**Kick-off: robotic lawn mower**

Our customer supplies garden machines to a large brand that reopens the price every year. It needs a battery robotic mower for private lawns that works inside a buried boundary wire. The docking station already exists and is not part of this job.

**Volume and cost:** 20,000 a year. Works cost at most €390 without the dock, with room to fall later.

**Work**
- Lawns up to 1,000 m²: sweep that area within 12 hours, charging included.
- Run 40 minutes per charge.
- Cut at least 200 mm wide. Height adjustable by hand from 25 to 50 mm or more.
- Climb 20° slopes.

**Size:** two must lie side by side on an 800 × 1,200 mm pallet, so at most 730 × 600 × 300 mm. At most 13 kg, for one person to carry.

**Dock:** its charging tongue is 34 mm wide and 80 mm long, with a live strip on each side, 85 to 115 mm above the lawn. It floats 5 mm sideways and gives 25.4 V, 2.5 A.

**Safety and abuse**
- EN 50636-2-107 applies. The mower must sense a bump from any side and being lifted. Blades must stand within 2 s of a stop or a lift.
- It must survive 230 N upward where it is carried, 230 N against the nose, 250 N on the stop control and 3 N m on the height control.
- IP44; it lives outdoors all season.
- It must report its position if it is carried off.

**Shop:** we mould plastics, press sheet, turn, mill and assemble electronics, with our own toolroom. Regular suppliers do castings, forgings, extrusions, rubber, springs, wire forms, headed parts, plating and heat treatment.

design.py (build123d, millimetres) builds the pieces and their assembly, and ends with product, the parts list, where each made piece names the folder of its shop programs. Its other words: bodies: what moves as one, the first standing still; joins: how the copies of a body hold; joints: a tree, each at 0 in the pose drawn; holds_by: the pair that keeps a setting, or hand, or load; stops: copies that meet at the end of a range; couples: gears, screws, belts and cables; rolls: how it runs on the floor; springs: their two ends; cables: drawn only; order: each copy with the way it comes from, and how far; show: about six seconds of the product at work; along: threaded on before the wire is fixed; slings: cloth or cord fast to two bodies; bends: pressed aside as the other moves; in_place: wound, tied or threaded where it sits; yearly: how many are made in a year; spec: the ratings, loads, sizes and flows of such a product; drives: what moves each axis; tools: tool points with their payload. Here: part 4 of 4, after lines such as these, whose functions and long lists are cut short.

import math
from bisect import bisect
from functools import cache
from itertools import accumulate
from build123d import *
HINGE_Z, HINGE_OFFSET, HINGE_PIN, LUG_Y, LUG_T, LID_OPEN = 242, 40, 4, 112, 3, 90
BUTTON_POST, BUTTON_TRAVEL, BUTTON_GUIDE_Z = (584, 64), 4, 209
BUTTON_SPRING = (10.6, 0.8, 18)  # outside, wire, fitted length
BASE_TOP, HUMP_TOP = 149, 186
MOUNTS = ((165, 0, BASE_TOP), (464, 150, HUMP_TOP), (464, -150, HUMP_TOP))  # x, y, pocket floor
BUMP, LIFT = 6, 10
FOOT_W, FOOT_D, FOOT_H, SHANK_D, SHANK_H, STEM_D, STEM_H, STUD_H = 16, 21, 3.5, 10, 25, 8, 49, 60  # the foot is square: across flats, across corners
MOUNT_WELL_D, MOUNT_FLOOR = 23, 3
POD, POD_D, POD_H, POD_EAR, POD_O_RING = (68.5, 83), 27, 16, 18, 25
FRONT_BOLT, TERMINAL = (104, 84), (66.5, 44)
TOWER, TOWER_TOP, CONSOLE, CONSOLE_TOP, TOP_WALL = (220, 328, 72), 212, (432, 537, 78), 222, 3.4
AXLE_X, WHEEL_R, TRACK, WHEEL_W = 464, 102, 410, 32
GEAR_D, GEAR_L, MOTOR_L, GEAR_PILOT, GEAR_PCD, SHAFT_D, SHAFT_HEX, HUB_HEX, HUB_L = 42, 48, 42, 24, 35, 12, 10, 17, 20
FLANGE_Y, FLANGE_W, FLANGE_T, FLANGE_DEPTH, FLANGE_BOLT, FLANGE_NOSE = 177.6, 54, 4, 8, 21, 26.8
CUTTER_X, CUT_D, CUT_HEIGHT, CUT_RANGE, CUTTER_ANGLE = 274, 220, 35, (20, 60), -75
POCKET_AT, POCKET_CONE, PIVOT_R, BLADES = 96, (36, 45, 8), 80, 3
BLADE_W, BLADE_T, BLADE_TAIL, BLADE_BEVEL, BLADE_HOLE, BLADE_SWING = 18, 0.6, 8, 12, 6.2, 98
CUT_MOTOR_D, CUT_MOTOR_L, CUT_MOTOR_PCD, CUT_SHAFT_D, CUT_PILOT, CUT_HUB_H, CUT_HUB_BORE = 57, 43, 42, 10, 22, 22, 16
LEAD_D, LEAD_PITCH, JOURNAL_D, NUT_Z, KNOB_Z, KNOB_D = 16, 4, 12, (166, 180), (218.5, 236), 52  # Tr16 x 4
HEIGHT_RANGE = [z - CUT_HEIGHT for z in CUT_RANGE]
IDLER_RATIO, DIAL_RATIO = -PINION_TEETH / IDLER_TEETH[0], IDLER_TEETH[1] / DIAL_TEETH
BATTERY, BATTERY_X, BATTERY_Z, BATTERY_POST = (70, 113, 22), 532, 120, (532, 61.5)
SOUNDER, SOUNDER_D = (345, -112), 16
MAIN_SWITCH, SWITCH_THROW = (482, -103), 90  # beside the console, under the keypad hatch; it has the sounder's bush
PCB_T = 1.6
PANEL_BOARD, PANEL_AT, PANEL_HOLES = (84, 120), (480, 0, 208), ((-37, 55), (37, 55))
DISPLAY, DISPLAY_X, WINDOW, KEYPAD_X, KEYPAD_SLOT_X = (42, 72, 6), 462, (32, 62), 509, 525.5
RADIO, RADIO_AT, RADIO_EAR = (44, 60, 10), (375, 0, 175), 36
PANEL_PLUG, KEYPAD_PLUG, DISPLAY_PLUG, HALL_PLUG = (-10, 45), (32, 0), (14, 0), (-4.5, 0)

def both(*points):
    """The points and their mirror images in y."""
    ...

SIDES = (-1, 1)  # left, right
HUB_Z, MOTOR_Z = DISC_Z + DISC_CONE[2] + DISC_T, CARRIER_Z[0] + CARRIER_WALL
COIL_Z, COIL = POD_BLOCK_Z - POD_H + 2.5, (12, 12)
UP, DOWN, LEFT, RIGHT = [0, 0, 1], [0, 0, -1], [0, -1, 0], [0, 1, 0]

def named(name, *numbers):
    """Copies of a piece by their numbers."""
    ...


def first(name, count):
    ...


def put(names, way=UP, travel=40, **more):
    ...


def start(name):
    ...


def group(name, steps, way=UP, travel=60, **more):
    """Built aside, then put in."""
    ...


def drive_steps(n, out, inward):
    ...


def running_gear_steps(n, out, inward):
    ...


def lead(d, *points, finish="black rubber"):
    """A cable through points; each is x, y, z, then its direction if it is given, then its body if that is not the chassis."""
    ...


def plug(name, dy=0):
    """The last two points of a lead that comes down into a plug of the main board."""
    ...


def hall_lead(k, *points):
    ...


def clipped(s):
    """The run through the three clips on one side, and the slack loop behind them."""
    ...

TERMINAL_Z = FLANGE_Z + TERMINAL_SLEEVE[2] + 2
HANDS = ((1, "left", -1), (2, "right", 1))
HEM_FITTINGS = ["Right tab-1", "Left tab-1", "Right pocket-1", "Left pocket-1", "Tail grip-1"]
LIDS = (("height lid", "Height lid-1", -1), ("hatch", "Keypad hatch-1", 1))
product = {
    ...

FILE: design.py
    "stops": [
        {"joint": "cutting height", "at": HEIGHT_RANGE[0], "between": ["Carrier cap-1", "Stop clip-1"]},
        {"joint": "cutting height", "at": HEIGHT_RANGE[1], "between": ["Carrier cap-1", "Height screw-1"]},
        *[{"joint": f"blade {n}", "at": s * BLADE_SWING, "between": [f"Blade-{n}", "Cutter disc-1"]} for n in range(1, BLADES + 1) for s in SIDES],
        {"joint": "stop", "at": 0, "between": ["Button washer-1", "Stop housing-1"]},
        {"joint": "stop", "at": BUTTON_TRAVEL, "between": ["Stop button-1", "Chassis top-1"]},
        *[{"joint": "bump", "at": s * BUMP, "between": ["Mount slider-1", "Chassis top-1"]} for s in SIDES],
        *[{"joint": "side bump", "at": s * BUMP, "between": ["Mount shaft-1", "Mount slider-1"]} for s in SIDES],
        {"joint": "lift", "at": 0, "between": ["Shell-1", "Mount shaft-1"]},
        {"joint": "lift", "at": LIFT, "between": ["Shell-1", "Spring seat-1"]},
        *[{"joint": name, "at": at, "between": [piece, other]} for name, piece, _ in LIDS for at, other in ((0, "Shell-1"), (LID_OPEN, "Hinge rail-1"))],
    ],
    "couples": [{"follows": "cutting height", "drive": "knob", "ratio": LEAD_PITCH / 360, "between": ["Carrier cap-1", "Height screw-1"]},
                {"follows": "idler", "drive": "knob", "ratio": IDLER_RATIO, "between": ["Dial idler-1", "Dial pinion-1"]},
                {"follows": "dial", "drive": "idler", "ratio": DIAL_RATIO, "between": ["Height dial-1", "Dial idler-1"]}],
    "springs": [
        *[{"copy": f"Mount spring-{k + 1}", "from": ["shell", [x, y, z + SHANK_H + MOUNT_FLOOR]], "to": ["shafts", [x, y, z + STEM_H]]} for k, (x, y, z) in enumerate(MOUNTS)],
        *[{"copy": f"Button spring-{k + 1}", "from": ["chassis", [x, y, BUTTON_GUIDE_Z + 3]], "to": ["stop button", [x, y, BUTTON_GUIDE_Z + 3 + BUTTON_SPRING[2]]]}
          for k, (x, y) in enumerate(both(BUTTON_POST))],
    ],
    "bends": [[f"Centring boot-{n}", f"Mount shaft-{n}"] for n in (1, 2, 3)],
    "slings": [["Bellows-1", "chassis", "carrier"]],  # a membrane that is tied to drum and carrier, and folds between them
    "rolls": {"along": [-1, 0, 0], "wheels": [*[[f"{hand} wheel", f"Tyre-{n}"] for n, hand, _ in HANDS],
                                              *[[f"{hand} caster", *named("Caster half", 2 * n - 1, 2 * n)] for n, hand, _ in HANDS]]},
    "drives": [
        *[{"joint": f"{hand} wheel", "by": [f"Gearmotor-{n}", f"Gearmotor shaft-{n}"], "rated": 3, "peak": 7, "speed": 192, "brake": False} for n, hand, _ in HANDS],
        {"joint": "cutter", "by": ["Cutter motor-1", "Cutter motor shaft-1"], "rated": 0.12, "peak": 0.19, "speed": 13800, "brake": False},
    ],
    "tools": [{"on": "Cutter disc-1", "at": [CUTTER_X, 0, CUT_HEIGHT], "payload_kg": 0}],
    # Rails: the pack gives 21.6 V, 3 A running and 6 A peak, through a 10 A fuse and the main switch, which parts it from everything;
    # a step-down converter makes 3.3 V, 1 A of it.
    # The dock charges at 25.4 V, 2.5 A through the two contacts, a diode and a transistor that the dock itself turns on, so that a flat pack charges too.
    # The controller reads the contacts' voltage and the charging current, and ends the charge.
    # Each wheel motor has a three-phase bridge with a shunt, limited to 1.6 A, and an eight-core lead: three phases, three Hall signals, 3.3 V, ground.
    # The cutter motor has three half bridges of 32 A with current mirrors, held to 2.5 A in driving, a three-core lead of 1.5 mm2 and a five-core lead for its Hall sensors.
    # The motors brake by shorting their phases: the cutter starts at 15 A, slows with a time constant of 0.18 s and stands within 2 s.
    # The two coils reach amplifier inputs by twisted pairs, apart from the motor leads.
    # Seven Hall boards (three for bump, three for lift, one for the stop button) have four-core leads: 3.3 V, ground and two channels.
    # The stop button's magnet, south pole down, holds its two sensors at 2.4 V and drives them to 3.1 V when pressed. If either leaves 2.08 to 2.77 V
    # (a press, a lost magnet, a broken or shorted core), a latch gates off all high sides and brakes the cutter, until the keypad restarts the mower.
    # The sounder has a switch and a two-core lead of its own. Display board and radio module take 3.3 V and serial lines from the main board.
    # The leads of the chassis top are slack enough to plug in with it held 100 above the tub; the two front ones are clipped to it until they have passed the carrier.
    "cables": [
        lead(5, (BATTERY_X - BATTERY[0] / 2, 16, 128, (-1, 0, 0)), (466, 16, 140), (428, 16, 161, (-1, 0, 0)), *plug("battery"), finish="red rubber"),
        lead(5, (*MAIN_SWITCH, HUMP_TOP - 33, DOWN), (465, -101, 133), (434, -94, 144), (414, -72, 158), (392, -41, 160), (381, -7, 163), *plug("switch"), finish="red rubber"),
        *[lead(5, (AXLE_X, s * (FLANGE_Y - FLANGE_DEPTH - GEAR_L - MOTOR_L), WHEEL_R, (0, -s, 0)), (AXLE_X - 2, s * 54, 128, UP), (430, s * 54, 162, (-1, 0, 0)),
               *plug(f"{hand} motor")) for _, hand, s in HANDS],
        lead(5, (CUTTER_X + 11, -11, MOTOR_Z + CUT_MOTOR_L, UP, "carrier"), (CUTTER_X + 28, -28, 157, (1, -1, 0), "carrier"), (336, -80, 158, (1, -0.5, 0)),
             (378, -60, 158, (0.1, 1, 0)), (355, -35, 161, (-1, 0.3, 0)), *plug("cutter")),
        lead(3, (CUTTER_X + 5, -14, MOTOR_Z + CUT_MOTOR_L, UP, "carrier"), (CUTTER_X + 28, -28, 163, (1, -1, 0), "carrier"), (339, -63, 164, (1, -0.6, 0)),
             (371, -50, 164, (0, 1, 0)), (350, -18, 162, (-1, 0.4, 0)), *plug("cutter sensors")),
        lead(2.5, (TERMINAL[0] + 15, TERMINAL[1], TERMINAL_Z, (1, 0, 0)), (102, 44, 141), (135, 50, 134), (176, 82, 128), (250, 90, 131), (314, 74, 153, (1, -0.3, 0)),
             *plug("charge", 2), finish="red rubber"),
        lead(2.5, (TERMINAL[0] + 15, -TERMINAL[1], TERMINAL_Z, (1, 0, 0)), (102, -47, 141), (135, -45, 130), (180, -38, 125), (205, 0, 125), (226, 62, 126), (285, 78, 133),
             (318, 65, 151, (1, -0.2, 0)), *plug("charge", -2)),
        *[lead(3, (POD[0], s * POD[1], COIL_Z + COIL[1], UP), (POD[0] + 2, s * (POD[1] + 5), 130), (86, s * 98, 142, (1, s * 0.2, 0)), (122, s * 99, 142, (1, 0, 0)), (165, s * 100, 130),
               (260, s * 104, 136), (*crest, (1, -s * 0.5, 0)), *plug(f"{hand} coil"))
          for hand, s, crest in (("left", -1, (319, -70, 153)), ("right", 1, (315, 54, 161)))],
        hall_lead(0, (201, 14, 137, RIGHT), (184, 28, 134, (-1, 0, 0)), (168, 42, 132, RIGHT), *clipped(1), *plug("front bump")),
        hall_lead(3, (152, -23, 136), *clipped(-1), *plug("front lift")),
        *[hall_lead(k, (436, s * 134, 172, (0, -s, -0.3)), (441, s * 99, 166), (420, s * 86, 168), (397, s * 107, 161), (376, s * 102, 159), *plug(f"{hand} bump"))
          for k, hand, s in ((1, "right", 1), (2, "left", -1))],
        *[hall_lead(k, (516, s * 92, 166), (482, s * 76, 162), (452, s * 100, 154), (425, s * 128, 142), (394, s * 106, 157), *plug(f"{hand} lift"))
          for k, hand, s in ((4, "right", 1), (5, "left", -1))],
        hall_lead(6, (541, 24, 168), (527, 63, 157), (487, 42, 157), (450, 66, 170), (412, 72, 160), *plug("stop")),
        lead(4, (PANEL_AT[0] + PANEL_PLUG[0], PANEL_PLUG[1], PANEL_AT[2], DOWN), (482, 28, 180), (505, -10, 168), (485, -45, 166), (450, -35, 170),
             (424, -22, 160, (-1, 0.1, -0.2)), *plug("display"), finish="grey rubber"),
        lead(0.4, (KEYPAD_SLOT_X, 0, CONSOLE_TOP, DOWN), (KEYPAD_SLOT_X + 3, 0, PANEL_AT[2] - 4, DOWN), (KEYPAD_SLOT_X - 1, 0, PANEL_AT[2] - 8, (-1, 0, 0)),
             (PANEL_AT[0] + KEYPAD_PLUG[0] + 3, 0, PANEL_AT[2] - 1.3, (-1, 0, 0)), finish="grey plastic"),
        lead(0.4, (DISPLAY_X + DISPLAY[0] / 2, 0, PANEL_AT[2] + PCB_T + 2, (1, 0, 0)), (PANEL_AT[0] + DISPLAY_PLUG[0] - 3, 0, PANEL_AT[2] + PCB_T + 1.3, (1, 0, 0)), finish="grey plastic"),
        lead(3, (RADIO_AT[0] - RADIO[0] / 2, 14, RADIO_AT[2], (-1, 0, 0)), (336, 6, 168), (344, -8, 156), (370, -3, 152), (372, 28, 154), (354, 40, 157), (337, 24, 157), *plug("radio")),
        lead(3, (*SOUNDER, HUMP_TOP - 14, DOWN), (348, -124, 146), (376, -142, 133), (394, -121, 131), (367, -109, 141), (348, -99, 154), *plug("sounder")),
    ],
    # The screws of wheels, motors, hub, disc, blades and knob go in with medium threadlocker.
    "order": [
        start("Tub-1"), put(first("Terminal O-ring", 2), DOWN, 60), put(["Right contact-1", "Left contact-1"], DOWN, 60), put(first("Terminal seal", 2), DOWN, 60),
        put(first("Terminal bolt", 2), DOWN, 60), put(first("Terminal sleeve", 2)), put(first("Ring terminal", 2)), put(first("Terminal washer", 2)), put(first("Terminal nut", 2)),
        *[s for n in (1, 2) for s in group(f"pod {n}", [start(f"Coil pod-{n}"), put([f"Boundary coil-{n}", f"Pod O-ring-{n}"])], DOWN, 40)], put(first("Pod screw", 4), DOWN),
        put("Breather-1"), put(first("Guide rod", 2)),
        *group("carrier", [start("Motor carrier-1"), put(first("Cutter motor limiter", 4), DOWN), put("Motor O-ring-1", UP, 100),
                           put(["Cutter motor-1", "Cutter motor shaft-1"], UP, 125), put(first("Cutter motor screw", 4), DOWN),
                           *group("nut", [start("Carrier cap-1"), put("Height screw-1"), put("Stop clip-1", [1, 0, 0], 20)]), put(first("Cap screw", 2))], UP, 160),
        put("Bellows-1", DOWN, 70), {"put": ["Drum tie-1", "Skirt tie-1"], "in_place": "tied"},
        *drive_steps(1, LEFT, RIGHT), *drive_steps(2, RIGHT, LEFT),
        put("Battery-1"), put("Battery pad-1"), put("Battery clamp-1"), put(first("Clamp screw", 2)), put("Main board-1"), put(first("Main board screw", 5)), put("Gasket-1"),
        *group("top", [
            start("Chassis top-1"), put(first("Hall board", 7), DOWN, 50), put([*first("Hall board screw", 12), *first("Stop board screw", 2)], DOWN, 50),
            put(first("Lead clip", 6), DOWN, 50), put(first("Clip screw", 6), DOWN, 50), put("Radio module-1", DOWN, 50), put(first("Radio screw", 2), DOWN, 50),
            put(["Display window-1", "Keypad-1"]),
            *group("display", [start("Display board-1"), put("Display pad-1"), put("Display-1")], DOWN, 90), put(first("Display board screw", 4), DOWN, 90),
            put(first("Sounder O-ring", 2)), put("Sounder-1"), put(["Main switch-1", "Main switch knob-1"]), put(first("Sounder nut", 2), DOWN, 50),
            *[s for n in (1, 2, 3) for s in group(f"mount {n}", [start(f"Mount shaft-{n}"), put(f"Mount magnet-{n}", DOWN, 10), put(f"Mount slider-{n}", UP, 60)], UP, 20)],
            put(first("Mount guide", 3), UP, 55), put(first("Centring boot", 3), UP, 55), put(first("Boot ring", 3), UP, 55), put(first("Guide screw", 6)),
            *group("stop", [start("Stop housing-1"), put(first("Button spring", 2)),
                            *group("button", [start("Stop button-1"), put("Button magnet-1", DOWN, 10)], UP, 45),
                            put(first("Button washer", 2), DOWN), put(first("Button screw", 2), DOWN)]), put(first("Stop housing screw", 2))], UP, 110),
        put(first("Chassis bolt seal", 2), DOWN), put(first("Chassis bolt", 12), DOWN),
        put("Knob O-ring-1"), put("Dial pinion-1"), put("Dial idler-1"), put("Knob pin-1", [-1, 0, 0], 25), put("Height dial-1"), put("Height knob-1"), put("Knob screw-1"),
        *running_gear_steps(1, LEFT, RIGHT), *running_gear_steps(2, RIGHT, LEFT),
        *group("shell", [
            start("Shell-1"), put(HEM_FITTINGS, DOWN, 25), put(first("Hood grommet", 2)), put(first("Keeper screw", 2)),
            put(first("Lift magnet", 3), DOWN), put(first("Magnet screw", 3), DOWN), put("Nose panel-1", UP, 60),
            put("Bumper-1", DOWN, 80), put(first("Nose screw", 2), DOWN, 80), put(first("Bumper bolt", 2), DOWN, 80),
            *[s for k, (name, piece, _) in enumerate(LIDS) for s in group(name, [start(piece), put(f"Lid magnet-{k + 1}", DOWN, 10)], UP, 50)],
            *[{"put": [f"Hinge rail-{n}"], "path": [[0, s * 7, 0], [0, 0, -200]]} for n, s in ((1, 1), (2, -1))], put(first("Rail screw", 4))], UP, 220),
        put(first("Mount spring", 3), UP, 60), put(first("Spring seat", 3)), put(first("Mount nut", 3)),
        put(["Right cover-1", "Left cover-1", "Front hood-1"]), put(first("Cover screw", 7), DOWN, 30),
        *group("hub", [start("Cutter hub-1"), put(first("Disc pin", 2), DOWN, 10)], DOWN, 30),
        put("Hub set screw-1", list(Vector(1, 0).rotate(Axis.Z, CUTTER_ANGLE)), 15),
        *group("disc", [start("Cutter disc-1"), put(first("Blade nut", BLADES), UP, 10), put(first("Blade spacer", BLADES), DOWN, 10),
                        put(first("Blade", BLADES), DOWN, 10), put(first("Blade screw", BLADES), DOWN, 20)], DOWN, 25),
        put("Disc washer-1", DOWN, 20), put("Disc bolt-1", DOWN, 30),
    ],
    "show": [
        {"move": {"height lid": LID_OPEN}, "seconds": 0.5},
        {"move": {"knob": -900}, "seconds": 0.7},
        {"move": {"height lid": 0}, "seconds": 0.4},
        {"move": {"hatch": LID_OPEN}, "seconds": 0.5},
        {"move": {"main switch": SWITCH_THROW}, "seconds": 0.3},
        {"move": {"hatch": 0}, "seconds": 0.4},
        {"move": {"roll": 500, "cutter": -2880}, "seconds": 2, "steady": True},
        {"move": {"bump": BUMP, "cutter": -3240}, "seconds": 0.3, "steady": True},
        {"move": {"bump": 0, "roll": 440, "left swivel": 180, "right swivel": 180, "cutter": -3960}, "seconds": 0.6, "steady": True},
        {"move": {"roll": 200, "cutter": -5400}, "seconds": 1, "steady": True},
        {"move": {"stop": BUTTON_TRAVEL}, "seconds": 0.3},
    ],
    "spec": {"size": [655, 535, 270], "grams": 11300, "volts": 21.6, "watts": 63, "ip": 44, "run_hours": 0.85,
             "loads": [{"on": "Tail grip-1", "newtons": 230, "way": UP}, {"on": "Bumper-1", "newtons": 230, "way": [1, 0, 0]},
                       {"joint": "stop", "newtons": 250}, {"joint": "knob", "newton_metres": 3}]},
}
